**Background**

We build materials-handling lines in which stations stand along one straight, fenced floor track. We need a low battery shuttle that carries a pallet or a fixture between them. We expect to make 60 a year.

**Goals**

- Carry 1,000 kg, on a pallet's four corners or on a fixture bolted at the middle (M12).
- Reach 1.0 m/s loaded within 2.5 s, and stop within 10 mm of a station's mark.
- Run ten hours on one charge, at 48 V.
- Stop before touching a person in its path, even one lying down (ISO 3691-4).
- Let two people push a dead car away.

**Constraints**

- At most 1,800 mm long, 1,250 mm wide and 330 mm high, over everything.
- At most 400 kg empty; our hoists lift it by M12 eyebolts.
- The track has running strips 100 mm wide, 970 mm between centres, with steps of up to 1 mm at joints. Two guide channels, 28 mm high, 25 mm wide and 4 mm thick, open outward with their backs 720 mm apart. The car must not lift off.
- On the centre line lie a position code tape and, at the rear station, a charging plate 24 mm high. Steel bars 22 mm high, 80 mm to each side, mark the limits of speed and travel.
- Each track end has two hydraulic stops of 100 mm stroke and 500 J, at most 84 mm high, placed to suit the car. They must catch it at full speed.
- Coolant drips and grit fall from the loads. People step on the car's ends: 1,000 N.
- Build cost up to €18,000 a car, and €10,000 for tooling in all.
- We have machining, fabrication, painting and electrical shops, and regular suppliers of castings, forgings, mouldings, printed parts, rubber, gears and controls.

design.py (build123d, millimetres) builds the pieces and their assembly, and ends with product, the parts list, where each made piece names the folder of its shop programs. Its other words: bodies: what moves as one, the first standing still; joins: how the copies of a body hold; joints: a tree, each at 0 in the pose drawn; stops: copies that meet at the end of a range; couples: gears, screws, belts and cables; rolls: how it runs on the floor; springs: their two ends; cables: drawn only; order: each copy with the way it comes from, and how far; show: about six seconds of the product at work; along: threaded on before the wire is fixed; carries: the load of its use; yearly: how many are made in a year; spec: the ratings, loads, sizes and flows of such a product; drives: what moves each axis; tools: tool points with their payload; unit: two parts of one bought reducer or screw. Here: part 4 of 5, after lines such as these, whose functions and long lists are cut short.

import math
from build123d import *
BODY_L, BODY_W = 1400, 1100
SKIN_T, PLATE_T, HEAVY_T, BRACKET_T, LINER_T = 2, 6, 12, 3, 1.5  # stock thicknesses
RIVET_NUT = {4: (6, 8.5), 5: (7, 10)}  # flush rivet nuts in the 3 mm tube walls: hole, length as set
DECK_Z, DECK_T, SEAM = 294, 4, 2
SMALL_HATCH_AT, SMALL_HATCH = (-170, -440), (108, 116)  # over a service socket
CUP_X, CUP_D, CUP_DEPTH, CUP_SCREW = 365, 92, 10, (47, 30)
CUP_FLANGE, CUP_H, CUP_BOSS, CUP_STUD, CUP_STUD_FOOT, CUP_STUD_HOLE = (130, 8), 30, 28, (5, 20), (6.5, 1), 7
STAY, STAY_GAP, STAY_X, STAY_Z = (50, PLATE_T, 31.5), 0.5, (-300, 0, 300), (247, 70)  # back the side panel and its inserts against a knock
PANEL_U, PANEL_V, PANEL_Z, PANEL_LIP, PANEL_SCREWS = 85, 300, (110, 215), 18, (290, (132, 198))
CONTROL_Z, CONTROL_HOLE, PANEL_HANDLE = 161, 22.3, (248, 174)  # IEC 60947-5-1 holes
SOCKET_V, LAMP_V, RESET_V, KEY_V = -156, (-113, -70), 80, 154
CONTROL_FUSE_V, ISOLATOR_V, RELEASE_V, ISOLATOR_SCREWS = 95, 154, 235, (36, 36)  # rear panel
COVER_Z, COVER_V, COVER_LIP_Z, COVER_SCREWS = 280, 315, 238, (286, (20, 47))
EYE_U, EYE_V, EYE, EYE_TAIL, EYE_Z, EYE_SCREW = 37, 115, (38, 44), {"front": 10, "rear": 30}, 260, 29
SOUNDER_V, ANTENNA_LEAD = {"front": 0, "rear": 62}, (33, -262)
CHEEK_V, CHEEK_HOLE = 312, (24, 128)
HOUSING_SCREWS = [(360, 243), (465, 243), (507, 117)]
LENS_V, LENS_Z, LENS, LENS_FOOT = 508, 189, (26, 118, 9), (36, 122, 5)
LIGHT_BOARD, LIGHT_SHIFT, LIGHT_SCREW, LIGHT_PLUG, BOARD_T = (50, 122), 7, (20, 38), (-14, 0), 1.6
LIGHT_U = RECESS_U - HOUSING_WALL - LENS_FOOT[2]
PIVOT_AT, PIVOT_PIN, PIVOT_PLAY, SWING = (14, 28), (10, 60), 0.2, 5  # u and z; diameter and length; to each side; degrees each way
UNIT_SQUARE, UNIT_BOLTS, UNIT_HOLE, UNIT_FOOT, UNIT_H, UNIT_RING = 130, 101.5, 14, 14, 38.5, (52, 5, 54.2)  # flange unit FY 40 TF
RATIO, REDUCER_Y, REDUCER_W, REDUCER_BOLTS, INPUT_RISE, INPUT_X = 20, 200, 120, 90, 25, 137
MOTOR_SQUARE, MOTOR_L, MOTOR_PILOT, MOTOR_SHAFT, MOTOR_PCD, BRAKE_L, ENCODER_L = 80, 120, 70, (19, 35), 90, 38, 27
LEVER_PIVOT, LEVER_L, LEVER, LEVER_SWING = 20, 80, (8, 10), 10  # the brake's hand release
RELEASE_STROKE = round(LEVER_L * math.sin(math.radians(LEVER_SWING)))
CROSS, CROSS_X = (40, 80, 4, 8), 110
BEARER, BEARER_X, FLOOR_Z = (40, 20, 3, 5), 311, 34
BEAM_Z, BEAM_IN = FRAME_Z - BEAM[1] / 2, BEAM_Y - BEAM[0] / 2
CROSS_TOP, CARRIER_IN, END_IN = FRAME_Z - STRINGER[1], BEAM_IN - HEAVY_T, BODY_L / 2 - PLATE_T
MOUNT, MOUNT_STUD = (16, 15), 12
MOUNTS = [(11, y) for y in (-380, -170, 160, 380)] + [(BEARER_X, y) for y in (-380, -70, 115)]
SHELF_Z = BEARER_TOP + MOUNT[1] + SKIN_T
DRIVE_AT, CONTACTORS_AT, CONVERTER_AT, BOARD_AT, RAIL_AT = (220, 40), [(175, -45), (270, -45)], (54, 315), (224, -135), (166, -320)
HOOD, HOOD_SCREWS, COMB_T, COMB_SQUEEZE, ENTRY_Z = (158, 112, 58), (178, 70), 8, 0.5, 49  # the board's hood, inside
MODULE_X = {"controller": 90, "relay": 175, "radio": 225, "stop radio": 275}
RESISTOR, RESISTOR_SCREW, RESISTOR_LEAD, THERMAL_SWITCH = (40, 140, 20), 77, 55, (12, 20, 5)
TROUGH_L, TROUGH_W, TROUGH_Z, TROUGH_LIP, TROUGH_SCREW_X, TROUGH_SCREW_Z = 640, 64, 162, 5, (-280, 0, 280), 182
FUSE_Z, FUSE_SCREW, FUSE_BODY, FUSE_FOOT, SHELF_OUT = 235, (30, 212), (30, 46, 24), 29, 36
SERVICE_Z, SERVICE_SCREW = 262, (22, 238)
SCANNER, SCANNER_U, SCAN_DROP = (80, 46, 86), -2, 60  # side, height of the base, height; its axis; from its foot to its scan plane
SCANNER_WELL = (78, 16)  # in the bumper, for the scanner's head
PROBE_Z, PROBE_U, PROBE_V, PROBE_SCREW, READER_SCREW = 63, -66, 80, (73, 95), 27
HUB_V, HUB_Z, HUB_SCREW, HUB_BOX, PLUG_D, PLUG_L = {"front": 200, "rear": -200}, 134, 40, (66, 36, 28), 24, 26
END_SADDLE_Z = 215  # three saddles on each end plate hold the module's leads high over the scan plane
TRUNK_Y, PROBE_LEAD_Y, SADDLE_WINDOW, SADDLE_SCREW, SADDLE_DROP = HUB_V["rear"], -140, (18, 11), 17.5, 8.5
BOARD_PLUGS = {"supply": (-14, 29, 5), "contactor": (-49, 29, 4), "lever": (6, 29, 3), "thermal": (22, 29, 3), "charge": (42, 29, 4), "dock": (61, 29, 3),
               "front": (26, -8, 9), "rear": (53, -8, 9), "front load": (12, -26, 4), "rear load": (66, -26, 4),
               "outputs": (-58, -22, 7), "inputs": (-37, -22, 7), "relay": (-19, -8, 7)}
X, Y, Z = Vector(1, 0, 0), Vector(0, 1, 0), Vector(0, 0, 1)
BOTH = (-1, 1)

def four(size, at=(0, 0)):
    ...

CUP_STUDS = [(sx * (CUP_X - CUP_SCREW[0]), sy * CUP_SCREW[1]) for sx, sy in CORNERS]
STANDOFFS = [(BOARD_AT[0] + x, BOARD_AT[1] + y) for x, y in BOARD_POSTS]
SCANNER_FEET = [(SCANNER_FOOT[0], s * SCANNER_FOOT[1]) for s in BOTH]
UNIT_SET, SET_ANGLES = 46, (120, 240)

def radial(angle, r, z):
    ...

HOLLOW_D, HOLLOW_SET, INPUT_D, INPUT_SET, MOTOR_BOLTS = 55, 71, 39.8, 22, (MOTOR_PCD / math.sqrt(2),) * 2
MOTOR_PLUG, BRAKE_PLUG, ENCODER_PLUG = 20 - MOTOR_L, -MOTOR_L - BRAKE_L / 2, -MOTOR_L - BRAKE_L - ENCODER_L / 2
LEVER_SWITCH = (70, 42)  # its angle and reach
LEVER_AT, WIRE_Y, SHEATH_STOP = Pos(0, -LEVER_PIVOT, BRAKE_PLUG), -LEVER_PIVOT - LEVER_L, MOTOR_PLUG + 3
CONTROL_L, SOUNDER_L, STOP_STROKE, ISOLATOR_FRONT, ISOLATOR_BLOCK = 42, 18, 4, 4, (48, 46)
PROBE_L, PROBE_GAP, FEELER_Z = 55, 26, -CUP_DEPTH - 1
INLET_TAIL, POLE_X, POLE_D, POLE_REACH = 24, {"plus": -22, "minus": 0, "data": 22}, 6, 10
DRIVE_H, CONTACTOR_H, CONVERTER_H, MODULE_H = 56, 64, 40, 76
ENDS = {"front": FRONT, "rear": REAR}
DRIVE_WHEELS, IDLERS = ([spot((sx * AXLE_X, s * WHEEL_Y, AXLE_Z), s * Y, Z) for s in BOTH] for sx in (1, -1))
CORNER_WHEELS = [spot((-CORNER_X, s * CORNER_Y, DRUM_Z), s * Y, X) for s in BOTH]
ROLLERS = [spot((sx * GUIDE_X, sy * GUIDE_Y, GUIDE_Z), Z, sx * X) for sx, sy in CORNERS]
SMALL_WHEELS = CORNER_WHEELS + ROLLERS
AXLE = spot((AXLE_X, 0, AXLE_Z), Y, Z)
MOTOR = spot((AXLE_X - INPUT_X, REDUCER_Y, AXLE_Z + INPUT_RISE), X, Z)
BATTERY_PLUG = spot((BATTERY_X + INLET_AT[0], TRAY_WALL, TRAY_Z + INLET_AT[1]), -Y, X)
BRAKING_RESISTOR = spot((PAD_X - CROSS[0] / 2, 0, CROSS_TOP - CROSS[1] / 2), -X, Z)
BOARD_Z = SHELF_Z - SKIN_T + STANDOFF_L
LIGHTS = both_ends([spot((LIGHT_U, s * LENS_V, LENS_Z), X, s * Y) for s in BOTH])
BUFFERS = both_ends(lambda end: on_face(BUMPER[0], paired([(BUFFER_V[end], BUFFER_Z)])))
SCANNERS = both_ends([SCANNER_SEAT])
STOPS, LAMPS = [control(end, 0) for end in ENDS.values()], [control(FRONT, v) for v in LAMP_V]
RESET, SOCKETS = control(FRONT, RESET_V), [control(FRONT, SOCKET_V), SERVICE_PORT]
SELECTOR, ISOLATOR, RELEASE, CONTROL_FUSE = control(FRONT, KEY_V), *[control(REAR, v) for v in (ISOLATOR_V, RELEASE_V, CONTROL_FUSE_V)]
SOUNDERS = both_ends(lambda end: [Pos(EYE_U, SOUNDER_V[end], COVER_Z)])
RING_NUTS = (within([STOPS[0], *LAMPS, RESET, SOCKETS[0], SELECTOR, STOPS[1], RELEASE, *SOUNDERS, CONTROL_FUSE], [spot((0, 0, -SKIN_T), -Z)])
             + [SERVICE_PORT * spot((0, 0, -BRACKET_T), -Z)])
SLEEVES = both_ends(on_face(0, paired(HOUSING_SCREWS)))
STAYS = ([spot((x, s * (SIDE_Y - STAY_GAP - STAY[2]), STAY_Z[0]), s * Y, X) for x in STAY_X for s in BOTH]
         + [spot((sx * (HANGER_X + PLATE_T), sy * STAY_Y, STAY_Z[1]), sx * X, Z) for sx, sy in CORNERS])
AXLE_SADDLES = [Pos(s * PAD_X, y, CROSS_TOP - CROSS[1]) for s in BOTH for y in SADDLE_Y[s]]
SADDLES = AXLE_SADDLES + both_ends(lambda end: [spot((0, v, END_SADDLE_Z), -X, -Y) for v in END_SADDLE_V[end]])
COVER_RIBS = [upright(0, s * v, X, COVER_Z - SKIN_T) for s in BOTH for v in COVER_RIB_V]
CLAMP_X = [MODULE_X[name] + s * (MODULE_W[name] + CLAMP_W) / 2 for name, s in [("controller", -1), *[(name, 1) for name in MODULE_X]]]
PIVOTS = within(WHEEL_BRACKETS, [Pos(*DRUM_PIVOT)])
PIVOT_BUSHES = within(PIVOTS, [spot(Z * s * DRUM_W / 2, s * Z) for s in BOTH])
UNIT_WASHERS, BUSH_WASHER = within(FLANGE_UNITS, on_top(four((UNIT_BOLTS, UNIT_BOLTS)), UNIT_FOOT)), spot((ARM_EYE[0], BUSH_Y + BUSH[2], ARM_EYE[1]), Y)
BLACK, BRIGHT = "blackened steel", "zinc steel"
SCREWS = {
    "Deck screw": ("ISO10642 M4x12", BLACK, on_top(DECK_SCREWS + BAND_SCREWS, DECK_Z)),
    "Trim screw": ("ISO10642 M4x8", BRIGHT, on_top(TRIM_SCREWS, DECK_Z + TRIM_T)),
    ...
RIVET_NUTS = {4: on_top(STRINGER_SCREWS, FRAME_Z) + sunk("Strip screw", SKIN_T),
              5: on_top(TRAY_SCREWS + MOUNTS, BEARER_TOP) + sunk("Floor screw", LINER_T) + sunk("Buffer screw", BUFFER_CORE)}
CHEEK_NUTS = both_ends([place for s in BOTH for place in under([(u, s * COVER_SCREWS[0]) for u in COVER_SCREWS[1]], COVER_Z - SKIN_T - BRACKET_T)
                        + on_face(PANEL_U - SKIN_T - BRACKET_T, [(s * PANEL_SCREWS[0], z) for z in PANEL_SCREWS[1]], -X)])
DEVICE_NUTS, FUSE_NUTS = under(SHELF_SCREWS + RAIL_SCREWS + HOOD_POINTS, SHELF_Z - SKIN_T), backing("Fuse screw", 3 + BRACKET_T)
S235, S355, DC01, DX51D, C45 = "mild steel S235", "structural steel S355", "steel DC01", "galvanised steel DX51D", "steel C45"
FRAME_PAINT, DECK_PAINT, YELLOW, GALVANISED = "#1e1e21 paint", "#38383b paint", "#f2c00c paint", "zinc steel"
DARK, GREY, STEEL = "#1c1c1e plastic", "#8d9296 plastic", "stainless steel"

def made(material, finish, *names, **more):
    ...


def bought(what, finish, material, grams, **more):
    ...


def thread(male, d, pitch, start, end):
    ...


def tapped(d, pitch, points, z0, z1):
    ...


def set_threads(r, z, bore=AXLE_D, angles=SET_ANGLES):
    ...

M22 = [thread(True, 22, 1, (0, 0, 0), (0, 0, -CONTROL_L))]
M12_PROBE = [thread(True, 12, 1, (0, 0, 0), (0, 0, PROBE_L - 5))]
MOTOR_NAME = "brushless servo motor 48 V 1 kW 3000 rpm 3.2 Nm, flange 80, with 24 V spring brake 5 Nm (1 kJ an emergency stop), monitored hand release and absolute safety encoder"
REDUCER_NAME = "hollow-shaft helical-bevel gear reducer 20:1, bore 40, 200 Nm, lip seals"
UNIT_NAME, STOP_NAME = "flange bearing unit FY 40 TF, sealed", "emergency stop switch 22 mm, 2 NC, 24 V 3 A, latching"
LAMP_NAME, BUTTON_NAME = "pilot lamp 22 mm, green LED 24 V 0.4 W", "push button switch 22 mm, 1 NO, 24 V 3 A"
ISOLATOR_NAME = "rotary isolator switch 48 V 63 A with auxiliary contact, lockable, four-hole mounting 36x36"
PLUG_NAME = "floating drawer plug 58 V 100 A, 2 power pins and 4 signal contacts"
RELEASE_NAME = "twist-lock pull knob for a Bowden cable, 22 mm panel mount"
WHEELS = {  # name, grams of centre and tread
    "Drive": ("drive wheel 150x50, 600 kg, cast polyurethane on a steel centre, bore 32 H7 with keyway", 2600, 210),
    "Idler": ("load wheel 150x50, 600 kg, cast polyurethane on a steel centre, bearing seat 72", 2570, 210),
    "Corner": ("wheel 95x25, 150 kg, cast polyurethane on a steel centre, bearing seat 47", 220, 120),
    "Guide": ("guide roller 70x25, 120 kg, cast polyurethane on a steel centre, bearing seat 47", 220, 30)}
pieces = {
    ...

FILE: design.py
    **made(C45, BLACK, "Stub axle", "Guide pin", "Pivot pin", "End washer", "Wheel spacer"),
    **made(C45, YELLOW, "Wheel pin", "Pin cap"),
    **made("spring steel", BLACK, "Wheel spring"),
    **made("rubber EPDM", "black rubber", "Near comb", "Far comb"),
    **{"Roller hub" if kind == "Guide" else f"{kind} hub": bought(name, BLACK, "steel", grams) for kind, (name, grams, _) in WHEELS.items()},
    **{f"{kind} tread": bought(name, "#e8b90a plastic", "polyurethane", grams) for kind, (name, _, grams) in WHEELS.items()},
    **{name: {"bought": spec, "finish": finish} for name, (spec, finish, _) in SCREWS.items()},
    "Guide nut": {"bought": "ISO7040 M16"}, "Insert nut": {"bought": "ISO10511 M4"}, "Sensor nut": {"bought": "ISO4035 M12x1"},
    "Insert stud": {"bought": "STUD M4x10", "finish": YELLOW}, "Standoff": {"bought": "STANDOFF M3x10"}, "Housing washer": {"bought": "ISO7089 M6", "finish": BLACK},
    "Cup nut": {"bought": "ISO7040 M5"}, "Cup washer": {"bought": "ISO7089 M5"}, "Bearing dowel": {"bought": "ISO2338 8x24"},
    "Cup stud": bought("weld stud ISO 13918 PT M5x20", "steel", "steel", 3, threads=[thread(True, 5, 0.8, (0, 0, CUP_STUD_FOOT[1]), (0, 0, CUP_STUD[1]))]),
    "Bearing washer": {"bought": "ISO7089 M12"}, "Bush washer": {"bought": "ISO7089 M12"},
    **{name: {"bought": f"CLINCH M{m}"} for name, m in (("Handle nut", 3), ("Cheek nut", 4), ("Device nut", 4), ("Fuse nut", 4), ("Plug nut", 4), ("Probe nut", 5), ("Stop nut", 5))},
    "Small rivet nut": bought("flush rivet nut M4, knurled", GALVANISED, "steel", 1, threads=tapped(4, 0.7, [(0, 0)], 0, -RIVET_NUT[4][1])),
    "Large rivet nut": bought("flush rivet nut M5, knurled", GALVANISED, "steel", 1.5, threads=tapped(5, 0.8, [(0, 0)], 0, -RIVET_NUT[5][1])),
    "Roller inner ring": {"bought": "BEARING 6204"}, "Roller outer ring": {"bought": "BEARING 6204", "finish": BLACK},  # 6204-2RS, sealed and greased
    "Idler inner ring": bought("ball bearing 6207-2RS 35x72x17", "steel", "steel", 90),
    "Idler outer ring": bought("ball bearing 6207-2RS 35x72x17", "steel", "steel", 200),
    "Idler circlip": bought("circlip DIN 472 72x2.5", BLACK, "spring steel", 18, flexible=True),
    "Roller circlip": bought("circlip DIN 472 47x1.75", BLACK, "spring steel", 6, flexible=True),
    "Idler locknut": bought("shaft nut KM7 M35x1.5", "steel", "steel", 55, threads=tapped(35, 1.5, [(0, 0)], 0, 8)),  # set with thread lock
    "Wheel key": bought("parallel key DIN 6885 A 10x8x40", "steel", "steel", 24),
    "Reducer key": bought("parallel key DIN 6885 A 12x8x100", "steel", "steel", 73),
    "Motor key": bought("parallel key DIN 6885 A 6x6x25", "steel", "steel", 7),
    "Flange unit": bought(UNIT_NAME, "#2f5d8a paint", "cast iron", 1600),
    "Flange unit ring": bought(UNIT_NAME, "steel", "steel", 330, threads=set_threads(UNIT_RING[0] / 2, UNIT_SET)),
    "Reducer case": bought(REDUCER_NAME, "#5b7fa6 paint", "aluminium", 7000, threads=[
        *[thread(False, 8, 1.25, (x, -REDUCER_W / 2, z), (x, 18 - REDUCER_W / 2, z)) for x, z in four((REDUCER_BOLTS, REDUCER_BOLTS))],
        *[thread(False, 6, 1, (-INPUT_X, y, z), (12 - INPUT_X, y, z)) for y, z in four(MOTOR_BOLTS, (0, INPUT_RISE))]]),
    "Reducer output": bought(REDUCER_NAME, "steel", "steel", 2400, threads=set_threads(HOLLOW_D / 2, HOLLOW_SET)),
    "Reducer input": bought(REDUCER_NAME, "steel", "steel", 600, threads=set_threads(INPUT_D / 2, INPUT_SET, MOTOR_SHAFT[0], [90])),
    "Motor case": bought(MOTOR_NAME, FRAME_PAINT, "aluminium", 900), "Motor stator": bought(MOTOR_NAME, "copper", "steel", 1350),
    "Motor rotor": bought(MOTOR_NAME, "steel", "steel", 900), "Motor brake": bought(MOTOR_NAME, "steel", "steel", 800),
    "Motor encoder": bought(MOTOR_NAME, "#b02a22 plastic", "plastic", 120), "Brake lever": bought(MOTOR_NAME, GALVANISED, "steel", 55),
    "Release guide": bought(RELEASE_NAME, "nickel", "brass", 90, threads=M22), "Release knob": bought(RELEASE_NAME, DARK, "plastic", 25),
    "Torque bush": bought("rubber-metal bush 12x32x24", BLACK, "steel", 60),
    "Battery": bought("slide-in LiFePO4 battery pack 48 V 40 Ah with BMS protection and thermistors", "#274b7a paint", "steel", 19000),
    "Battery plug": bought(PLUG_NAME, DARK, "plastic", 85), "Plug pin": bought(PLUG_NAME, "silver", "brass", 12),
    "Stop pad": bought("self-adhesive EPDM foam strip 240x32x6", "black rubber", "foam", 10),
    "Seam seal": bought("self-adhesive closed-cell EPDM foam strip 221x20x3", "black rubber", "foam", 2),
    "Short seam seal": bought("self-adhesive closed-cell EPDM foam strip 163x20x3", "black rubber", "foam", 1.5),
    "Centre seal": bought("self-adhesive closed-cell EPDM foam tape, 4 wide", "black rubber", "foam", 1),
    "Pivot bush": bought("dry-running polymer flanged bush 10x12x10", DARK, "plastic", 0.7),
    "Foam washer": bought("self-adhesive EPDM foam washer 17x10.4x3", "black rubber", "foam", 0.1),
    "Rubber mount": bought("rubber-metal mount 16x15 M5, stud and nut", "black rubber", "steel", 9,
                           threads=[thread(True, 5, 0.8, (0, 0, 0), (0, 0, -MOUNT_STUD)), *tapped(5, 0.8, [(0, 0)], MOUNT[1], MOUNT[1] - 8)]),
    "Servo drive": bought("servo drive 48 V 30 A, 60 A peak, CANopen, safe stop 1 on a monitored ramp, safe torque off, two safely limited speeds, brake chopper, inrush limiter", "aluminium", "aluminium", 900),
    "Braking resistor": bought("aluminium-cased braking resistor 1.5 ohm 100 W, 2.2 kW for 3 s, with thermal switch 130 C, 1 NC", "aluminium", "aluminium", 250),
    "Contactor": bought("DC contactor 48 V 100 A with mirror contact, coil 24 V 6 W", DARK, "plastic", 220),
    "Converter": bought("DC/DC converter 48 V to 24 V 150 W, non-isolated, common minus", "aluminium", "aluminium", 450),
    "DIN rail": bought("mounting rail EN 60715 35x7.5, 312 long", GALVANISED, "steel", 110),
    "Controller": bought("programmable controller 24 V 8 W, CANopen and Ethernet, rail clip", GREY, "plastic", 420),
    "Safety relay": bought("configurable safety relay 24 V 5 W, 24 safe inputs, 6 timed safe outputs, a two-pole brake output with clamp, a safe contact, rail clip", "#e3c21a plastic", "plastic", 260),
    "Radio stop receiver": bought("safety radio stop receiver 24 V 3 W, PL d, two channels, rail clip", "#e3c21a plastic", "plastic", 220),
    "Radio client": bought("WLAN client 24 V 4 W, rail clip", "#2e6b62 plastic", "plastic", 240),
    "End clamp": bought("screw end clamp for a 35 mm rail, 7.5 wide", GREY, "plastic", 12),
    "Cable saddle": bought("rubber-lined cable clip 18x11", GALVANISED, "steel", 10),
    "Control fuse": bought("panel fuse holder 22 mm with fuse 58 V 5 A", DARK, "plastic", 25, threads=M22),
    "Main fuse": bought("fuse holder with MIDI fuse 58 V 60 A", DARK, "plastic", 60),
    "Isolator": bought(ISOLATOR_NAME, "#b02a22 plastic", "plastic", 40),
    "Isolator block": bought(ISOLATOR_NAME, GREY, "plastic", 130, threads=tapped(4, 0.7, four(ISOLATOR_SCREWS), -SKIN_T, -SKIN_T - 10)),
    "Flag sensor": bought("inductive safety sensor M12x1, 8 mm range, PL d, two safe outputs, 24 V 0.4 W", "nickel", "brass", 25, threads=M12_PROBE),
    "Load sensor": bought("diffuse photoelectric sensor M12x1, 100 mm range, 24 V 0.3 W", DARK, "plastic", 15, threads=M12_PROBE),
    "Code reader": bought("optical position code reader 24 V 3 W", "#2e6b62 plastic", "plastic", 170, threads=tapped(4, 0.7, [(0, s * READER_SCREW) for s in BOTH], 0, 8)),
    "Scanner": bought("safety laser scanner 24 V 6 W, PL d, two safe outputs, warning output, two field sets", DARK, "plastic", 500, threads=tapped(4, 0.7, SCANNER_FEET, 0, 8)),
    "Charge collector": bought("charging current collector 60 V 40 A, two sprung brushes and a short pilot brush that breaks first", DARK, "plastic", 320,
                               threads=tapped(4, 0.7, [(0, s * READER_SCREW) for s in BOTH], 0, -8)),
    "Pallet sensor": bought("photoelectric sensor 24 V 0.8 W", "#0c0c0e plastic", "plastic", 60),
    "End distributor": bought("bulkhead distributor box with keyed M23 plug, 19 pins, 24 V 8 A", GREY, "plastic", 160),
    "Grommet": bought("cable grommet 26x18, for a 6 mm wall", "black rubber", "rubber", 4),
    "Cheek grommet": bought("cable grommet 18x10, for a 3 mm wall", "black rubber", "rubber", 2),
    "Tube plug": bought("ribbed tube plug 60x20", DARK, "plastic", 6), "Post plug": bought("ribbed tube plug 40x20", DARK, "plastic", 4),
    "Stop switch": bought(STOP_NAME, DARK, "plastic", 45, threads=M22), "Stop button": bought(STOP_NAME, "#c8141c plastic", "plastic", 15),
    "Lamp": bought(LAMP_NAME, DARK, "plastic", 18, threads=M22), "Lamp lens": bought(LAMP_NAME, "#35d948 plastic", "plastic", 2),
    "Push button": bought(BUTTON_NAME, STEEL, "plastic", 28, threads=M22), "Button cap": bought(BUTTON_NAME, "#e6e6e6 plastic", "plastic", 2),
    "Mode selector": bought("selector switch 22 mm, 3 positions, 24 V 3 A", DARK, "plastic", 35, threads=M22),
    "Service socket": bought("panel socket RJ45, 22 mm", DARK, "plastic", 20, threads=M22),
    "Sounder": bought("panel buzzer 22 mm, 24 V 0.5 W", "#0c0c0e plastic", "plastic", 20, threads=[thread(True, 22, 1, (0, 0, 0), (0, 0, -SOUNDER_L))]),
    "Ring nut": bought("ring nut M22x1", DARK, "plastic", 2, threads=tapped(22, 1, [(0, 0)], 0, 6)),
    "Antenna": bought("flat antenna with two leads, 868 MHz and WLAN", "#d9dadc plastic", "plastic", 15),
    "Buffer": bought("polyurethane buffer plate 78x34x8 on a steel core", DARK, "plastic", 45),
    "Handle": bought("recessed pull handle 42x70", STEEL, "stainless steel", 75),
    "Rosette": bought("countersunk finishing washer M6, 26 across", STEEL, "stainless steel", 7),
}


def n(name, *numbers):
    return [f"{name}-{k}" for k in numbers]


def join(how, pairs):
    return [[a, b, how] for a, b in pairs]


def each(name, others):
    """The copies of name in turn, each with its partner."""
    return [(f"{name}-{k}", other) for k, other in enumerate(others, 1)]


BEAMS, CARRIERS = ["Near beam-1", "Far beam-1"], ["Near idler carrier-1", "Far idler carrier-1", *n("Drive carrier", 1, 2)]
END_PLATES, BUMPERS = ["Front plate-1", "Rear plate-1"], ["Front bumper-1", "Rear bumper-1"]
CROSSES, AXLE_MEMBERS = n("Cross member", 1, 2), n("Axle member", 1, 2)
STRINGERS, BEARERS = ["Near stringer-1", "Far stringer-1"], ["Front bearer-1", "Middle bearer-1", "Rear bearer-1"]
HOUSINGS = ["Front far housing-1", "Front near housing-1", "Rear near housing-1", "Rear far housing-1"]
SMALL_HUBS = n("Corner hub", 1, 2) + n("Roller hub", 1, 2, 3, 4)
SMALL_TREADS = n("Corner tread", 1, 2) + n("Guide tread", 1, 2, 3, 4)
CHEEKS = [f"{hand} cheek-{k}" for k in (1, 2) for hand in ("Right", "Left")]
MODULES = ["Controller-1", "Safety relay-1", "Radio client-1", "Radio stop receiver-1"]
twice = lambda names: [name for name in names for _ in BOTH]
every = lambda these, those: [(a, b) for a in these for b in those]
CLAMPS = n("End clamp", *range(1, len(CLAMP_X) + 1))
END_RIBS = [n(f"{end} cover rib", *range(1, len(COVER_RIBS) + 1)) for end in ("Front", "Rear")]
NEAR_STRAPS, FAR_STRAPS = ["Short seam strap-1", "Seam strap-1"], n("Seam strap", 2, 3)
NEAR_SEALS, FAR_SEALS = ["Short seam seal-1", "Seam seal-1"], n("Seam seal", 2, 3)


def tube_at(place):
    x, y, z = place.position
    return STRINGERS[y > 0] if z > CROSS_TOP else BUMPERS[x > 0] if abs(x) > BODY_L / 2 else BEARERS[round(x / BEARER_X) + 1]


joins = [
    *join("weld", [  # MAG fillets, in a jig
        *every(BEAMS, CROSSES), *zip(CARRIERS, BEAMS * 2), *zip(CARRIERS, twice(AXLE_MEMBERS)), *zip(CARRIERS, twice(END_PLATES)),
        *every(STRINGERS, CROSSES + AXLE_MEMBERS), *every(["Seat-1", *n("Seat rib", 1, 2)], CROSSES), *every(["Seat-1"], n("Seat rib", 1, 2)),
        *each("Load post", twice(AXLE_MEMBERS)), *each("Lifting bush", BEAMS * 2), ("Torque lug-1", "Axle member-2"),
        *each("Hanger", BEAMS * 2), *each("Hanger", n("Sill", 1, 2) * 2), *every(BEARERS, n("Sill", 1, 2)),
        *each("Guide bracket", CARRIERS), *each("Guide bracket", twice(END_PLATES)), *each("Corner post", twice(END_PLATES)), *zip(BUMPERS, END_PLATES),
        *each("Left cheek", END_PLATES), *each("Right cheek", END_PLATES), *each("Cover ledge", END_PLATES), *every(n("Pivot lug", 1, 2, 3, 4), END_PLATES[:1]),
        *[(rib, plate) for ribs, plate in zip(END_RIBS, END_PLATES) for rib in ribs],
        *each("Side stay", BEAMS * len(STAY_X) + n("Hanger", 1, 2, 3, 4)), *each("Corner stay", n("Corner post", 1, 2, 3, 4))]),
    *join("weld", each("Cup stud", ["Centre deck-1"] * len(CUP_STUDS))),  # stud-welded
    *join("weld", every(NEAR_STRAPS, ["Near middle deck-1"]) + every(FAR_STRAPS, ["Far middle deck-1"])),  # stitched along the land's edge
    *join("press", [*each("Idler outer ring", twice(n("Idler hub", 1, 2))), *each("Roller outer ring", SMALL_HUBS), ("Torque bush-1", "Torque arm-1"),
                    *each("Insert stud", twice(twice(n("Side panel", 1, 2)))), *each("Standoff", ["Electrical plate-1"] * len(STANDOFFS)),
                    *each("Handle nut", twice(twice([*n("Side panel", 1, 2), "Control panel-1"]))), *each("Cheek nut", twice(twice(CHEEKS))),
                    *each("Device nut", ["Electrical plate-1"] * len(DEVICE_NUTS)), *each("Fuse nut", twice(["Fuse bracket-1"])), *each("Probe nut", twice(n("Probe bracket", 1, 2))),
                    *each("Stop nut", n("Battery rail", 1, 2)), *each("Plug nut", twice(["Battery tray-1"])),
                    *each("Bearing dowel", twice(CARRIERS[2:])), *each("Pivot bush", twice(n("Wheel bracket", 1, 2))), *each("Pivot pin", n("Pivot lug", 1, 4))]),
    *join("press", each("Tube plug", STRINGERS * 2) + each("Post plug", n("Load post", 1, 2, 3, 4) * 2)),
    *join("crimp", [*each("Small rivet nut", map(tube_at, RIVET_NUTS[4])), *each("Large rivet nut", map(tube_at, RIVET_NUTS[5]))]),
    *join("snap", [*each("Idler circlip", n("Idler hub", 1, 2)), *each("Roller circlip", SMALL_HUBS),
                   *each("Grommet", [END_PLATES[0], *twice(END_PLATES[1:])]), *each("Cheek grommet", CHEEKS)]),
    *join("clamp", every(MODULES + CLAMPS, ["DIN rail-1"])),
    *join("glue", [*each("Marker", HOUSINGS[:2]), *each("Lens", HOUSINGS), *each("Foam washer", [h for end in (HOUSINGS[:2], HOUSINGS[2:]) for h in end for _ in HOUSING_SCREWS]),
                   ("Stop pad-1", "Battery stop-1"), ("Centre seal-1", "Centre plate-1"), *zip(NEAR_SEALS + FAR_SEALS, NEAR_STRAPS + FAR_STRAPS), *every(["Near comb-1", "Far comb-1"], ["Electrical plate-1"])]),
]

WHEEL_NAMES = ["near corner wheel", "far corner wheel", "front near roller", "front far roller", "rear near roller", "rear far roller"]
ARM_NAMES = ["near corner arm", "far corner arm"]

bodies = {
    "chassis": [],
    "drive axle": ["Drive axle-1", "Reducer key-1", "Reducer output-1", *n("Set screw", *range(1, 7)),
                   *[c for name in ("Wheel key", "Drive hub", "Drive tread", "End washer", "Wheel screw", "Flange unit ring") for c in n(name, 1, 2)]],
    "motor rotor": ["Motor rotor-1", "Motor key-1", "Reducer input-1", "Set screw-7"],
    **{name: [*n("Idler hub", k), *n("Idler tread", k), *n("Idler circlip", k), *n("Idler outer ring", 2 * k - 1, 2 * k)] for k, name in enumerate(("near idler", "far idler"), 1)},
    **{name: [SMALL_HUBS[k - 1], SMALL_TREADS[k - 1], *n("Roller outer ring", k), *n("Roller circlip", k)] for k, name in enumerate(WHEEL_NAMES, 1)},
    **{name: [*[f"{piece}-{k}" for piece in ("Wheel bracket", "Wheel pin", "Wheel spacer", "Pin cap", "Pin screw", "Roller inner ring")], *n("Pivot bush", 2 * k - 1, 2 * k)]
       for k, name in enumerate(ARM_NAMES, 1)},
    "front stop": ["Stop button-1"], "rear stop": ["Stop button-2"], "release knob": ["Release knob-1"], "brake lever": ["Brake lever-1"],
}


def way_of(place):
    return [round(v, 4) + 0 for v in Plane(place).z_dir]


def hinge(name, place, axis, on="chassis"):
    return {"name": name, "type": "hinge", "on": on, "moves": name, "at": list(place.position), "axis": list(axis)}


joints = [
    hinge("drive axle", AXLE, Y), hinge("motor rotor", MOTOR, X), hinge("near idler", IDLERS[0], Y), hinge("far idler", IDLERS[1], Y),
    *[{**hinge(name, place, Y), "range": [-SWING, SWING], "holds_by": "load"} for name, place in zip(ARM_NAMES, PIVOTS)],
    *[hinge(name, place, Y, arm) for name, place, arm in zip(WHEEL_NAMES, CORNER_WHEELS, ARM_NAMES)],
    *[hinge(name, place, Z) for name, place in zip(WHEEL_NAMES[2:], ROLLERS)],
    *[{"name": name, "type": "slide", "on": "chassis", "moves": name, "at": list(place.position), "axis": way_of(place), "range": [-STOP_STROKE, 0],
       "holds_by": [f"Stop switch-{k}", f"Stop button-{k}"]} for k, (name, place) in enumerate(zip(("front stop", "rear stop"), STOPS), 1)],
    {"name": "release knob", "type": "slide", "on": "chassis", "moves": "release knob", "at": list(RELEASE.position), "axis": way_of(RELEASE), "range": [0, RELEASE_STROKE],
     "holds_by": ["Release guide-1", "Release knob-1"]},
    {**hinge("brake lever", MOTOR * LEVER_AT, -Z), "range": [0, LEVER_SWING]},
]


def put(names, way=Z, travel=40, **more):
    return {"put": [names] if isinstance(names, str) else list(names), "from": [round(v, 4) + 0 for v in way], "travel": travel, **more}


def led(names, *path):
    return {"put": [names] if isinstance(names, str) else list(names), "path": [list(p) for p in path]}


def along_axes(name, places, numbers, travel):
    """Each copy comes in along its own z axis; those that come the same way share a step."""
    ways = {}
    for k in numbers or range(1, len(places) + 1):
        ways.setdefault(tuple(way_of(places[k - 1])), []).append(f"{name}-{k}")
    return [put(names, way, travel) for way, names in ways.items()]


def drive_in(name, *numbers, more=2):
    spec, _, places = SCREWS[name]
    return along_axes(name, places, numbers, float(spec.rpartition("x")[2]) + more)


def group(name, *steps):
    return {"group": name, "steps": [s for step in steps for s in (step if isinstance(step, list) else [step])]}


def panel_control(parts, place, nut):
    return [put(parts, way_of(place), 50), *along_axes("Ring nut", RING_NUTS, [nut], 45)]


def small_wheel(k):
    way = -Vector(way_of(SMALL_WHEELS[k - 1]))
    return [put([SMALL_HUBS[k - 1], SMALL_TREADS[k - 1]]),
            put([f"Roller inner ring-{k}", f"Roller outer ring-{k}"], way, 30), put(f"Roller circlip-{k}", way, 15)]


def side_steps(k, out):
    pair, fours = (2 * k - 1, 2 * k), range(4 * k - 3, 4 * k + 1)
    return [
        *[group(f"insert {i}", put(f"Side insert-{i}"), put(f"Scuff strip-{i}", -Z), drive_in("Scuff screw", 2 * i - 1, 2 * i)) for i in pair],
        group(f"side {k}", put(f"Side panel-{k}"), put(n("Insert stud", *fours), out, 15), put(n("Handle nut", *fours), -out, 10), *[put(f"@insert {i}", -out) for i in pair],
              put(n("Insert nut", *fours), -out, 15), put(n("Handle", *pair), out, 25), drive_in("Handle screw", *fours)),
        put(f"@side {k}", out, 60), put(n("Corner insert", *pair), out)]


OUTWARD = list(zip((1, 2), (-Y, Y)))
ENDWARD = list(zip((1, 2), (-X, X)))
OVER_AXLES, ON_END_PLATES = range(1, len(AXLE_SADDLES) + 1), range(len(AXLE_SADDLES) + 1, len(SADDLES) + 1)
order = [
    # the frame
    put("Near beam-1"), put(CROSSES, Y), put("Far beam-1", Y), put(CARRIERS, -Z, 120), put(AXLE_MEMBERS, Z, 120), put(n("Seat rib", 1, 2), Z, 90), put("Seat-1"),
    put("Torque lug-1", -Z, 120), put(n("Load post", 1, 2, 3, 4)), put(STRINGERS), put(n("Lifting bush", 1, 2, 3, 4), -Z, 180),
    put(n("Hanger", 1, 2, 3, 4), -Z), put(n("Sill", 1, 2), -Z, 60), put(BEARERS, -Z, 60), put(n("Guide bracket", 1, 2, 3, 4), -Z, 70),
    *[step for k, out in ENDWARD for step in (put(END_PLATES[k - 1], out), put(n("Corner post", 2 * k - 1, 2 * k), -Z, 280), put(BUMPERS[k - 1], out))],
    *[step for k, name in enumerate(CHEEKS, 1) for step in (
        group(f"cheek {k}", put(name), along_axes("Cheek nut", CHEEK_NUTS, range(4 * k - 3, 4 * k + 1), 6)), put(f"@cheek {k}", X if k > 2 else -X, 90))],
    *[put(END_RIBS[k - 1], out) for k, out in ENDWARD], put(n("Cover ledge", 1, 2)), put(n("Pivot lug", 1, 2, 3, 4), -X),
    *[put(n("Side stay", *range(k, len(STAYS) + 1, 2)) + n("Corner stay", k, k + 2), out) for k, out in OUTWARD],
    *along_axes("Small rivet nut", RIVET_NUTS[4], None, 15), *along_axes("Large rivet nut", RIVET_NUTS[5], None, 15),
    *[led(n("Tube plug", 2 * k - 1, 2 * k), out * 14, Z * 40) for k, out in ENDWARD],
    *[led(n("Post plug", *range(4 * k - 3, 4 * k + 1)), out * 12, Z * 40) for k, out in OUTWARD],
    put(n("Cable saddle", *OVER_AXLES), -Z, 190), *drive_in("Saddle screw", *OVER_AXLES, more=185),
    *along_axes("Cable saddle", [place * Rot(180, 0, 0) for place in SADDLES], ON_END_PLATES, 100), *drive_in("Saddle screw", *ON_END_PLATES),
    # corner wheels, hooks and guide rollers
    *drive_in("Spring screw"), put(n("Wheel spring", 1, 2), -X),
    *[step for k, out in OUTWARD for step in (
        group(f"corner hub {k}", small_wheel(k)),
        group(f"corner wheel {k}", put(f"Wheel bracket-{k}"), along_axes("Pivot bush", PIVOT_BUSHES, (2 * k - 1, 2 * k), 15), put(f"Wheel spacer-{k}", out), put(f"@corner hub {k}", out),
              put(f"Wheel pin-{k}", out, 90), put(f"Pin cap-{k}", -out), drive_in("Pin screw", k)),
        put(f"@corner wheel {k}", -X, 100), put(f"Pivot pin-{k}", -out, 65))],
    put(n("Hook", 1, 2, 3, 4), -Z, 50), *drive_in("Hook bolt"),
    *[step for k in range(1, 5) for step in (
        group(f"roller {k}", small_wheel(k + 2), put(f"Guide pin-{k}"), put(f"Pin cap-{k + 2}", -Z, 15), drive_in("Pin screw", k + 2)), put(f"@roller {k}", -Z, 80))],
    put(n("Guide nut", 1, 2, 3, 4), Z, 30),
    # the drive
    group("arm", put("Torque arm-1"), put("Torque bush-1", Y)),
    group("axle", put("Drive axle-1"), put("Reducer key-1"), put(["Reducer case-1", "Reducer output-1", "Reducer input-1"], Y, 400), put("@arm", -Y, 680), drive_in("Arm screw"),
          *[put([f"Flange unit-{k}", f"Flange unit ring-{k}"], out, 130) for k, out in OUTWARD], put(n("Wheel key", 1, 2))),
    put("@axle", -Z, 280), *along_axes("Bearing washer", UNIT_WASHERS, None, 50), *drive_in("Bearing bolt", more=25),
    *[put(n("Bearing dowel", 2 * k - 1, 2 * k), out, 30) for k, out in OUTWARD], put("Bush washer-1", Y, 10), *drive_in("Bush bolt", more=100),
    *drive_in("Set screw", *range(1, 7)),
    group("motor", put(n("Motor case", 1) + n("Motor stator", 1) + n("Motor rotor", 1) + n("Motor brake", 1) + n("Brake lever", 1) + n("Motor encoder", 1)), put("Motor key-1")),
    led("@motor", -X * 45, Y * 130, Z * 260), *drive_in("Motor screw", more=200), *drive_in("Set screw", 7, more=70),
    *[step for k, out in OUTWARD for step in (
        put([f"Drive hub-{k}", f"Drive tread-{k}"], out, 120), put(f"End washer-{k}", out),
        put(f"Stub axle-{k}", -out, 90),
        group(f"idler {k}", put([f"Idler hub-{k}", f"Idler tread-{k}"]),
              *[put([f"Idler inner ring-{i}", f"Idler outer ring-{i}"], out, 50) for i in (2 * k - 1, 2 * k)], put(f"Idler circlip-{k}", out, 15)),
        put(f"@idler {k}", out, 100), put(f"Idler locknut-{k}", out))],
    *drive_in("Wheel screw"), *drive_in("Stub screw"),
    # electrics
    led("Braking resistor-1", -X * 30, Z * 100), *drive_in("Resistor screw"),
    *[led(f"Cable trough-{k}", -Z * 40, out * 170) for k, out in OUTWARD], *drive_in("Trough screw"),
    put(n("Rubber mount", *range(1, len(MOUNTS) + 1)), Z, 15),
    group("modules", put("DIN rail-1"), put(CLAMPS[0], X, 310), *[put(name, X, 310) for pair in zip(MODULES, CLAMPS[1:]) for name in pair]),
    group("electrics", put("Electrical plate-1"), put(n("Standoff", *range(1, 7)), -Z, 15), along_axes("Device nut", DEVICE_NUTS, None, 10),
          put(["Servo drive-1", *n("Contactor", 1, 2), "Converter-1"]), put("@modules"),
          drive_in("Device screw"), put("Interface board-1"), drive_in("Board screw"), put(["Near comb-1", "Far comb-1"])),
    led("@electrics", Z * 5, -Y * 960), *drive_in("Mount screw"),
    led("Board hood-1", Z * 62, Vector(10, 20, 0), Z * 180), *drive_in("Hood screw"),
    group("tray", put("Battery tray-1"), put(n("Plug nut", 1, 2), Y, 10), put(["Battery plug-1", *n("Plug pin", 1, 2)], -Y, 50), drive_in("Plug screw")),
    led("@tray", Z * 3, -Y * 660),
    *[step for k in (1, 2) for step in (group(f"rail {k}", put(f"Battery rail-{k}"), put(f"Stop nut-{k}", Y, 10)), led(f"@rail {k}", Z * 3, -Y * 520))], *drive_in("Tray screw"),
    put("Battery-1", -Y, 620), group("stop bar", put("Battery stop-1"), put("Stop pad-1", Y, 10)), put("@stop bar", -Y, 90), *drive_in("Stop screw"),
    group("fuse bracket", put("Fuse bracket-1"), put(n("Fuse nut", 1, 2), -Z, 10)), put("@fuse bracket", Z, 110), put("Service bracket-1", Z, 110),
    *drive_in("Shelf screw", more=80), put("Main fuse-1"), *drive_in("Fuse screw"),
    put("Service socket-2", Z, 60), led("Ring nut-12", -Z * 42, Y * 80),
    *[step for k, out in ENDWARD for step in (
        group(f"probes {k}", put(f"Probe bracket-{k}"), put(n("Probe nut", 2 * k - 1, 2 * k), -out, 10), put(n("Flag sensor", 2 * k - 1, 2 * k), Z, 60), put(n("Sensor nut", 2 * k - 1, 2 * k), Z, 30),
              put(n("Sensor nut", 2 * k + 3, 2 * k + 4), -Z),
              *([put("Code reader-1"), drive_in("Reader screw")] if k == 1 else [put("Charge collector-1", -Z), drive_in("Collector screw")])),
        put(f"@probes {k}", -Z, 130),
        group(f"scanner {k}", put(f"Scanner bracket-{k}"), put(f"Scanner-{k}", -Z), drive_in("Scanner screw", 2 * k - 1, 2 * k)), led(f"@scanner {k}", Z * (SCANNER_WELL[1] - 2), out * 130),
        put([*n("Pallet sensor", 2 * k - 1, 2 * k), f"End distributor-{k}"], out, 90))],
    *drive_in("Probe screw"), *drive_in("Sensor screw"), put("Grommet-1", -X), put(n("Grommet", 2, 3), X), put(n("Cheek grommet", 1, 4), Y), put(n("Cheek grommet", 2, 3), -Y),
    # end modules
    group("control panel", put("Control panel-1"), put(n("Handle nut", 9, 10, 11, 12), X, 10), panel_control(["Stop switch-1", "Stop button-1"], STOPS[0], 1),
          *[panel_control([f"Lamp-{k}", f"Lamp lens-{k}"], LAMPS[0], k + 1) for k in (1, 2)], panel_control(["Push button-1", "Button cap-1"], RESET, 4),
          panel_control("Service socket-1", SOCKETS[0], 5), panel_control("Mode selector-1", SELECTOR, 6), put(n("Handle", 5, 6), -X, 25), drive_in("Handle screw", 9, 10, 11, 12)),
    group("rear panel", put("Rear panel-1"), panel_control(["Stop switch-2", "Stop button-2"], STOPS[1], 7), panel_control(["Release guide-1", "Release knob-1"], RELEASE, 8),
          put("Isolator-1", X, 20), put("Isolator block-1", -X, 20), drive_in("Isolator screw"), panel_control("Control fuse-1", CONTROL_FUSE, 11)),
    put("@control panel", -X, 60), put("@rear panel", X, 60), *drive_in("Panel screw"),
    *[step for k, name in ((1, "Front cover-1"), (2, "Rear cover-1")) for step in (
        group(f"cover {k}", put(name), panel_control(f"Sounder-{k}", SOUNDERS[0], 8 + k)), put(f"@cover {k}", Z, 60))],
    put("Antenna-1"), *drive_in("Cover screw"), *drive_in("Antenna screw"),
    put("Front strip-1", -X), put("Rear strip-1", X), *drive_in("Strip screw"), *along_axes("Buffer", BUFFERS, None, 40), *drive_in("Buffer screw"),
    *[step for k, name in enumerate(HOUSINGS, 1) for out in [Vector(way_of(LIGHTS[k - 1]))] for step in (
        group(f"housing {k}", put(name), put(f"Lens-{k}", -out, 110), put(f"Light board-{k}", -out, 100), drive_in("Light screw", 2 * k - 1, 2 * k),
              put(n("Foam washer", 3 * k - 2, 3 * k - 1, 3 * k), -out, 10)),
        put(f"@housing {k}", out, 130))],
    *along_axes("Housing sleeve", SLEEVES, None, 120), *along_axes("Housing washer", SLEEVES, None, 40), *drive_in("Housing screw", more=20),
    put("Marker-1", Y), put("Marker-2", -Y),
    # floor, sides and deck
    put(["Front floor-1", "Rear floor-1"], -Z, 60), *drive_in("Floor screw"),
    *[step for k, out in OUTWARD for step in side_steps(k, out)], *drive_in("Side screw"), *drive_in("Skirt screw"), *drive_in("Corner screw"),
    put("Centre plate-1"), *drive_in("Centre screw"), put("Centre seal-1", Z, 15),
    group("centre deck", put("Centre deck-1"), put(n("Cup stud", 1, 2, 3, 4), -Z), put(n("Sensor cup", 1, 2), -Z), drive_in("Cup screw"),
          put(n("Cup washer", 1, 2, 3, 4), -Z, 15), put(n("Cup nut", 1, 2, 3, 4), -Z, 15), put(n("Load sensor", 1, 2), -Z, 20), put(n("Sensor nut", 9, 10), -Z, 50),
          put(n("Label plate", 1, 2, 3)), drive_in("Label screw")),
    group("hatch deck", put("Far middle deck-1"), put(FAR_STRAPS, -Z), put(FAR_SEALS[0], -X), put(FAR_SEALS[1], X), put("Stiffener-1", -Z), put(n("Rosette", 1, 2)), drive_in("Rosette screw")),
    group("middle deck", put("Near middle deck-1"), put(NEAR_STRAPS, -Z), put(NEAR_SEALS[0], -X), put(NEAR_SEALS[1], X)),
    put("@centre deck", Z, 90), put("@hatch deck"), put("@middle deck"), put(["Near front deck-1", "Near rear deck-1", "Far front deck-1", "Far rear deck-1"]), *drive_in("Deck screw"),
    put([*n("Load pad", 1, 2, 3, 4), "Long hatch-1", "Small hatch-1"]), *drive_in("Trim screw"), *drive_in("Hatch screw"),
]

BLACK_LEAD, RED_LEAD, GREY_LEAD, GREEN_LEAD, ORANGE_LEAD = "black rubber", "#b3201c plastic", "#77797c plastic", "#2f8f4a plastic", "#e2711d plastic"


def cable(d, finish, *corners):
    """Straight runs, joined by bends of 3.6 diameters' radius or more."""
    points = [Vector(p) for p in corners]
    ways = [(b - a).normalized() for a, b in zip(points, points[1:])]
    through = [(points[0], ways[0])]
    for corner, u, v in zip(points[1:], ways, ways[1:]):
        half = math.radians(u.get_angle(v)) / 2
        lead = max(3.6 * d * math.tan(half), 5)
        crown = (v - u).normalized() * lead * math.tan(half / 2)
        through += [(corner - u * lead, u), (corner + crown, (u + v).normalized()), (corner + v * lead, v)]
    through.append((points[-1], ways[-1]))
    return {"d": d, "finish": finish, "through": [["chassis", [round(c, 2) for c in p], [round(c, 4) for c in way]] for p, way in through]}


def rise(point, z):
    """From a terminal straight up or down to that height."""
    return [tuple(point), (*tuple(point)[:2], z)]


def drop(point, z):
    return rise(point, z)[::-1]


def combed(name, reach=HOOD[1] / 2 + 10):
    """From a plug on the board, up and out through the comb on its side."""
    x, y, _ = BOARD_PLUGS[name]
    foot = (BOARD_AT[0] + x, BOARD_AT[1] + y, BOARD_Z + BOARD_T)
    return [*rise(foot, COMB_Z), (foot[0], BOARD_AT[1] + math.copysign(reach, y), COMB_Z)]


OVER_Z, COMB_Z = 182, SHELF_Z + ENTRY_Z  # the first lies between the troughs' lips and the cross members
PLUS, MINUS, DATA = [(BATTERY_PLUG * Pos(x, 0, -INLET_TAIL)).position for x in POLE_X.values()]
drive_power = lambda x: (DRIVE_AT[0] + x, DRIVE_AT[1] + 38, SHELF_Z + DRIVE_H)
drive_signal = lambda x: (DRIVE_AT[0] + x, DRIVE_AT[1] - 38, SHELF_Z + DRIVE_H)
converter = lambda x, side: (CONVERTER_AT[0] + x, CONVERTER_AT[1] + side * 48, SHELF_Z + CONVERTER_H)
contactor = lambda k, side: Vector(CONTACTORS_AT[k][0] + side * 11, CONTACTORS_AT[k][1], SHELF_Z + CONTACTOR_H)
module_top = lambda name, x, y: (MODULE_X[name] + x, RAIL_AT[1] + y, SHELF_Z + MODULE_H)
module_side = lambda name, x: (MODULE_X[name] + x, RAIL_AT[1] + 45, COMB_Z)
on_motor = lambda along, up, across=0: (MOTOR * Pos(up, across, along)).position
in_end = lambda end, *points: [(ENDS[end] * Pos(*p)).position for p in points]
TAIL_U = PANEL_U - CONTROL_L


def troughed(d, finish, start, lane, x_out, *onward):
    """From a module's top or a plug on the board, across to its lane in the near trough, along it, and out across the car."""
    lead_in = [*combed(start, HOOD[1] / 2 + 14), (combed(start)[0][0], RAIL_AT[1] + 45, OVER_Z)] if isinstance(start, str) else rise(start, OVER_Z)
    x, y, z = lead_in[0][0], -lane, TROUGH_Z + LINER_T + d / 2 + 0.3
    return cable(d, finish, *lead_in, (x, y, OVER_Z), (x + math.copysign(3.6 * d + 26, x_out), y, z), (x_out, y, z), *onward)


def end_leads(end):
    """From an end's distributor to what that module holds; w is v, counted toward the distributor. Those that cross the car rise to the saddles,
    and lie there in two rows of three. No lead comes lower than 126."""
    s, w0 = math.copysign(1, HUB_V[end]), abs(HUB_V[end])
    inner, outer, lid = w0 - HUB_BOX[0] / 2, w0 + HUB_BOX[0] / 2, HUB_Z + HUB_BOX[1] / 2
    (hole_u, hole_z), light, eye = CHEEK_HOLE, LENS_V - LIGHT_SHIFT + LIGHT_PLUG[0], EYE_Z - 12
    back, fore, sounder = SADDLE_DROP - 2.5, SADDLE_DROP + 2.5, s * SOUNDER_V[end]
    slack = [(hole_u, 350, hole_z), (30, 350, 205), (30, 420, 205), (36, 420, 140), (40, light, 140)]  # lets the housing come off
    to_light = lambda side: [(u, side * v, z) for u, v, z in (*slack, (40, light, LENS_Z), (LIGHT_U - BOARD_T, light, LENS_Z))]
    to_control = lambda w: [(22, w, CONTROL_Z), (TAIL_U, w, CONTROL_Z)]

    def across(u, lane, w):
        start, z = w0 - 13 + 7 * lane, END_SADDLE_Z + 5 * lane
        return [(u, start, lid), (u, start, z), (u, w, z)]

    leads = [[(hole_u, outer, hole_z), *to_light(1)], [*across(back, -1, -265), (hole_u, -265, hole_z), *to_light(-1)],
             [*across(back, 3, EYE_V), (back, EYE_V, eye)], [*across(back, 0, -EYE_V), (back, -EYE_V, eye)],
             [*across(back, 1, sounder), (EYE_U - 4, sounder, COVER_Z - SOUNDER_L)], [*across(fore, -1, 0), *to_control(0)]]
    if end == "front":
        leads += [[*across(fore, 0, LAMP_V[1]), *to_control(LAMP_V[1])], [*across(fore, 1, LAMP_V[0]), *to_control(LAMP_V[0])],
                  [(22, inner, hole_z), (22, RESET_V, hole_z), *to_control(RESET_V)], [(22, w0, lid), (22, w0, 192), (22, KEY_V, 192), *to_control(KEY_V)]]
    else:
        leads += [[*across(fore, 0, -ISOLATOR_V), (55, -ISOLATOR_V, END_SADDLE_Z), (55, -ISOLATOR_V, CONTROL_Z + ISOLATOR_BLOCK[0] / 2)]]
    return [cable(4, GREY_LEAD, *in_end(end, *[(u, s * w, z) for u, w, z in lead])) for lead in leads]


FUSE_Y, FLAG_X, FLAG_Z, FEELER_END = BEAM_IN - SHELF_OUT, BODY_L / 2 + PROBE_U, PROBE_GAP + PROBE_L, DECK_Z + FEELER_Z - PROBE_L
FUSE_POLE, LANE_Z = FUSE_Z + FUSE_BODY[2] / 2, 168
ISOLATOR_U = PANEL_U - SKIN_T - ISOLATOR_BLOCK[1]
TRUNK_X, SADDLE_Z, LEAD_X = BODY_L / 2 - PLUG_L, CROSS_TOP - CROSS[1] - SADDLE_DROP, FLAG_X - 19
to_rear_panel = lambda x, v, u: [(x, v, SADDLE_Z - 1), (610, v, SADDLE_Z - 1), (665, v, CONTROL_Z), (BODY_L / 2 + u, v, CONTROL_Z)]
over_axle = lambda x, y, reach=607: [(x, y, LANE_Z), (math.copysign(540, x), y, SADDLE_Z), (math.copysign(reach, x), y, SADDLE_Z)]
to_flag = lambda x, y: [x, *over_axle(x, y, FLAG_X), (math.copysign(FLAG_X, x), y, FLAG_Z)]
to_scanner = lambda x: [x, *over_axle(x, 0), (SCANNERS[x > 0] * Pos(-SCANNER[0] / 2, 0, 12)).position]
to_distributor = lambda x: [x, *over_axle(x, TRUNK_Y), *[(math.copysign(u, x), TRUNK_Y, HUB_Z) for u in (649, TRUNK_X)]]
to_front_grommet = lambda x, off, u, z: [x, *over_axle(x, -SOCKET_V + off), *in_end("front", (-40, SOCKET_V - off, z), (u, SOCKET_V - off, z))]
to_antenna = lambda x, off, u: [*to_front_grommet(x, off, 14 - u, CONTROL_Z + 3), *in_end("front", *[(ANTENNA_LEAD[0] + u, ANTENNA_LEAD[1], z) for z in (215 - 2 * u, COVER_Z - 12)])]
from_collector = lambda k, x: [*rise((FLAG_X + 8 * k, 0, PROBE_Z + 6), 112 + 8 * k), (LEAD_X + 7 * k, PROBE_LEAD_Y + 85, 112 + 8 * k),
                               *rise((LEAD_X + 7 * k, PROBE_LEAD_Y - 5.5 * k, 112 + 8 * k), SADDLE_Z), (x, PROBE_LEAD_Y - 5.5 * k, SADDLE_Z)]
past_contactors = lambda name, y: [*combed(name, 98), (combed(name)[0][0], -12, 140), (combed(name)[0][0], y, 140)]
to_coil = lambda name, k: [*combed(name)[:2], (combed(name)[0][0], CONTACTORS_AT[k][1] - 23, COMB_Z)]
RELEASE_WAY = [on_motor(SHEATH_STOP + 40, 0, WIRE_Y), *to_rear_panel(520, RELEASE_V, TAIL_U)]

# The release cable's wire runs in its sheath from the brake's lever to the knob
release_wire = cable(1.5, "steel", on_motor(BRAKE_PLUG, 0, WIRE_Y), *RELEASE_WAY[:-1], (RELEASE * Pos(0, 0, -10 - RELEASE_STROKE)).position)
release_wire["through"][0][0], release_wire["through"][-1][0] = "brake lever", "release knob"

# 48 V rail: the battery (40 Ah, 60 A for seconds), its drawer plug, main fuse 60 A, isolator, then the main contactor and the servo drive (24 A, 48 A peak).
# The thin lead to the converter (3.5 A) leaves the isolator through a control fuse of 5 A.
# Braking: the battery takes the 733 J of a loaded stop from 1.05 m/s; when it is full or cold, the drive's chopper puts them into the resistor (58 V, 2.2 kW).
# The resistor's thermal switch lies in series with the main contactor's coil: a chopper that fails short is cut off the battery, and the relay,
# which sees the mirror contact move unbidden, keeps it off.
# Charging (30 A, 6 mm2): collector, charge contactor, isolator, main fuse, battery. That contactor's coil hangs on the charging plate's own 24 V, by pilot brush,
# the isolator's auxiliary contact, a safe contact of the relay and a transistor of the controller; any of them, and so each stop button, ends the charge.
# The same 24 V feeds the 24 V rail through a diode, so a car with a flat battery wakes on the plate and is charged.
# It returns by the minus brush: the converter's common minus joins the rail's 0 V to the battery's minus.
# To leave, the controller turns the charger down by radio and opens the contactor; the relay gives no torque until its mirror contact says so, which also shows up a weld.
# A car that is pushed off loses its pilot 12 before its power brushes: 40 ms at 0.3 m/s, and the contactor drops in 15.
# 24 V rail: the converter (6.2 A; 2.8 A are drawn), interface board (fuse 4 A), then controller, safety relay, sensors, lamps and coils.
# Radio client and code reader take their 24 V from the controller; scanners, flag sensors and radio stop theirs from the safety relay. Nothing has a fan.
# Motor: servo drive, cable 4 x 2.5 mm2. Encoder: servo drive, screened cable. Drive to controller: CANopen.
# The safety relay has two channels from each of these: the stop buttons (in series, by end distributor and trunk); the radio stop, which opens with
# a gate, a station's stop button or the loss of its signal; each scanner; each flag sensor. Only the buttons' channels pass the interface board.
# Any of them starts a stop of category 1 (IEC 60204-1), whatever the controller does: the drive ramps down at 1 m/s2, watched by the safety encoder;
# at rest, or after 1.4 s at the latest, the relay takes the torque off and drops brake and main contactor.
# Loaded, the ramp asks 1140 N (86 N m); empty, 280 N of the 1800 N on the drive axle, a friction of 0.16. From 1.18 m/s it takes 0.7 m, and 0.15 s of response add 0.2 m.
# The brake stops a moving car only if the ramp or the supply fails: 1333 N, 0.6 m and 0.8 kJ loaded, after 0.1 s more. The scanners' stop field is 1.2 m long.
# The drive's upper safe speed, 1.05 m/s, always holds: the hydraulic stops then catch a loaded car even if its drive still pulls at its peak.
# A scanner's lead also carries its warning output, which slows the car, and two cores that choose its fields. Where the fast bar ends, the relay
# holds the drive to a safe 0.3 m/s and takes the short fields, so that the car creeps in to its end station; where the limit bar ends, it stops the car.
# Brake (0.5 A): a two-core lead of its own, straight from the relay, which switches and pulse-tests both poles; it shares no plug, lead or board with the 24 V rail.
# Main contactor's coil (0.25 A): a safe output of the relay and a transistor of the controller. Each contactor's coil has an 18 V Zener clamp for a quick drop.
# A dead car is pushed (190 N) with the rear knob pulled, which lifts the brake by its cable; the relay gives no torque while the lever's switch is open,
# and no reset while the main contactor's mirror contact is. It is reset by the front button or by radio, and talks with the controller by a data lead.
# Pallet sensors, mode selector, lamps, light boards (0.04 A each) and sounders: end distributor, trunk, interface board, controller.
# Load sensors: three cores each, interface board, controller inputs. Code reader, battery management and service sockets: the controller's ports.
cables = [
    # 48 V, 10 mm2
    cable(7, RED_LEAD, PLUS, PLUS + Y * 130, *rise((-65, 290, PLUS.Z), FUSE_POLE), (-65, FUSE_Y, FUSE_POLE), (-FUSE_BODY[1] / 2, FUSE_Y, FUSE_POLE)),
    cable(7, RED_LEAD, (FUSE_BODY[1] / 2, FUSE_Y, FUSE_POLE), (70, FUSE_Y, FUSE_POLE), (70, FUSE_Y, LANE_Z), (372, FUSE_Y, LANE_Z), *to_rear_panel(432, ISOLATOR_V + 4.2, ISOLATOR_U)),
    cable(7, RED_LEAD, *to_rear_panel(420, ISOLATOR_V - 4.2, ISOLATOR_U)[::-1], (360, 405, LANE_Z), (250, 405, LANE_Z), (contactor(0, 1).X, 405, OVER_Z), *drop(contactor(0, 1), OVER_Z)),
    cable(7, RED_LEAD, *rise(contactor(0, -1), 165), *drop(drive_power(-52), 165)),
    cable(7, BLACK_LEAD, MINUS, *rise(MINUS + Y * 50, 168), (DRIVE_AT[0] - 15, MINUS.Y + 50, 168), *drop(drive_power(-15), 168)),
    # charging
    cable(5, RED_LEAD, *from_collector(0, 335), *drop(contactor(1, 1), SADDLE_Z)),
    cable(5, RED_LEAD, contactor(1, -1) - Vector(6, 0, 4), contactor(0, 1) + Vector(6, 0, -4)),
    cable(5, BLACK_LEAD, *from_collector(-1, 342), (306, -30, SADDLE_Z), *drop(drive_power(0), SADDLE_Z)),
    cable(3, GREY_LEAD, *from_collector(1, 325), *drop(combed("dock", HOOD[1] / 2 + 11)[-1], 160), *combed("dock")[1::-1]),
    cable(4, BLACK_LEAD, *to_coil("charge", 1)),
    # converter, motor, encoder, braking resistor and its thermal switch, brake, its lever's switch, main contactor's coil
    cable(5, RED_LEAD, *in_end("rear", (55, ISOLATOR_V - ISOLATOR_BLOCK[0] / 2, CONTROL_Z), (55, CONTROL_FUSE_V + 11, CONTROL_Z))),
    cable(3, RED_LEAD, *in_end("rear", (TAIL_U, CONTROL_FUSE_V, CONTROL_Z), (26, CONTROL_FUSE_V, CONTROL_Z + 2), (20, ISOLATOR_V, CONTROL_Z + 6.5), (-35, ISOLATOR_V, CONTROL_Z + 6.5)),
          (610, ISOLATOR_V, SADDLE_Z + 3.6), (545, ISOLATOR_V, SADDLE_Z + 3.6), (445, ISOLATOR_V + 10, 196), (382, 436, LANE_Z), (converter(-16, 1)[0] + 40, 436, LANE_Z),
          (converter(-16, 1)[0], 436, OVER_Z), *drop(converter(-16, 1), OVER_Z)),
    cable(3, BLACK_LEAD, *rise(drive_power(-30), 149), (130, converter(14, 1)[1], 149), *drop(converter(14, 1), 149)),
    cable(5, BLACK_LEAD, *past_contactors("supply", 35), (converter(10, -1)[0], 70, 140), *drop(converter(10, -1), 140)),
    cable(9, ORANGE_LEAD, *rise(drive_power(40), 200), *drop(on_motor(MOTOR_PLUG, 52), 200)),
    cable(5, GREEN_LEAD, *rise(drive_power(16), 175), *drop(on_motor(ENCODER_PLUG, 41), 175)),
    cable(5, ORANGE_LEAD, *rise(drive_power(55), 230), (BRAKING_RESISTOR * Pos(0, RESISTOR_LEAD, RESISTOR[2])).position),
    cable(3, GREY_LEAD, *combed("thermal")[:2], *rise(combed("thermal", HOOD[1] / 2 + 11)[-1], 230), (BRAKING_RESISTOR * Pos(0, -RESISTOR_LEAD, RESISTOR[2] + THERMAL_SWITCH[2])).position),
    cable(5, BLACK_LEAD, *rise(module_top("relay", 4, 22), 192), (205, 150, 192), *drop(on_motor(BRAKE_PLUG, 45), 192)),
    cable(3, GREY_LEAD, *past_contactors("lever", 20), (300, 45, 155), *[(MOTOR * radial(LEVER_SWITCH[0], r, BRAKE_PLUG).location).position for r in (85, LEVER_SWITCH[1])]),
    cable(4, BLACK_LEAD, *to_coil("contactor", 0)),
    # the brake's hand release
    cable(5, BLACK_LEAD, on_motor(SHEATH_STOP, 0, WIRE_Y), *RELEASE_WAY), release_wire,
    # between the units on the electrical plate
    *[cable(7, GREY_LEAD, *combed(name, HOOD[1] / 2 + 14), module_side(*to)) for name, to in (("outputs", ("controller", 20)), ("inputs", ("controller", 45)), ("relay", ("relay", 5)))],
    cable(4, GREY_LEAD, *rise(module_top("relay", -7, 22), 168), (198, -200, 168), *drop(drive_signal(-22), 168)),
    cable(4, GREEN_LEAD, *rise(module_top("controller", 38, -3), 164), *drop(module_top("relay", -15, -3), 164)),
    cable(4, GREY_LEAD, *rise(module_top("relay", 15, 20), 164), *drop(module_top("stop radio", -12, 20), 164)),
    cable(5, GREEN_LEAD, *rise(module_top("controller", 20, 20), 168), (110, -150, 148), (110, DRIVE_AT[1] - 38, 148), *drop(drive_signal(-38), 148)),
    cable(5, GREEN_LEAD, *rise(module_top("controller", 46, 8), 170), *drop(module_top("radio", 0, 8), 170)),
    cable(5, GREEN_LEAD, DATA, DATA + Y * 25, *[(MODULE_X["controller"] - 45, y, z) for y, z in (
        (DATA.Y + 25, DATA.Z), (40, SHELF_Z + 3), (-170, SHELF_Z + 3), (-245, COMB_Z))], module_side("controller", -45)),
    # along the near trough to the front
    troughed(5, GREEN_LEAD, module_top("controller", -47, -18), 397.5, SMALL_HATCH_AT[0], (SMALL_HATCH_AT[0], 4 - FUSE_Y, SERVICE_Z - CONTROL_L)),
    troughed(5, GREEN_LEAD, module_top("controller", -38, -18), 403, *to_front_grommet(-336, 4.5, TAIL_U, CONTROL_Z - 2)),
    troughed(3, BLACK_LEAD, module_top("radio", -14, -18), 407.5, *to_antenna(-343, -1, 2)),
    troughed(3, BLACK_LEAD, module_top("stop radio", -7, -18), 411, *to_antenna(-349, -5, -2)),
    troughed(4, GREY_LEAD, module_top("relay", -19, -18), 415, *to_flag(-356, PROBE_V)),
    troughed(4, GREY_LEAD, "front load", 419.5, -CUP_X, *drop((-CUP_X, 0, FEELER_END), LANE_Z)),
    troughed(6, GREY_LEAD, module_top("relay", -12, -18), 425, *to_scanner(-375)),
    troughed(4, GREY_LEAD, module_top("relay", -5, -18), 430.5, *to_flag(-384, -PROBE_V)),
    troughed(5, GREEN_LEAD, module_top("controller", -29, -18), 435.5, -392, *over_axle(-392, PROBE_LEAD_Y, LEAD_X), (-LEAD_X, PROBE_LEAD_Y, 135), (-LEAD_X, -40, 135),
             *drop((-FLAG_X, 0, PROBE_Z + 40), 135)),
    troughed(9, GREY_LEAD, "front", 444, *to_distributor(-408)),
    # and to the rear
    troughed(4, GREY_LEAD, module_top("relay", 18, -18), 415, *to_flag(356, PROBE_V)),
    troughed(4, GREY_LEAD, "rear load", 419.5, CUP_X, *drop((CUP_X, 0, FEELER_END), LANE_Z)),
    troughed(6, GREY_LEAD, module_top("relay", 11, -18), 425, *to_scanner(375)),
    troughed(4, GREY_LEAD, module_top("relay", 4, -18), 430.5, *to_flag(384, -PROBE_V)),
    troughed(9, GREY_LEAD, "rear", 444, *to_distributor(408)),
    *end_leads("front"), *end_leads("rear"),
]
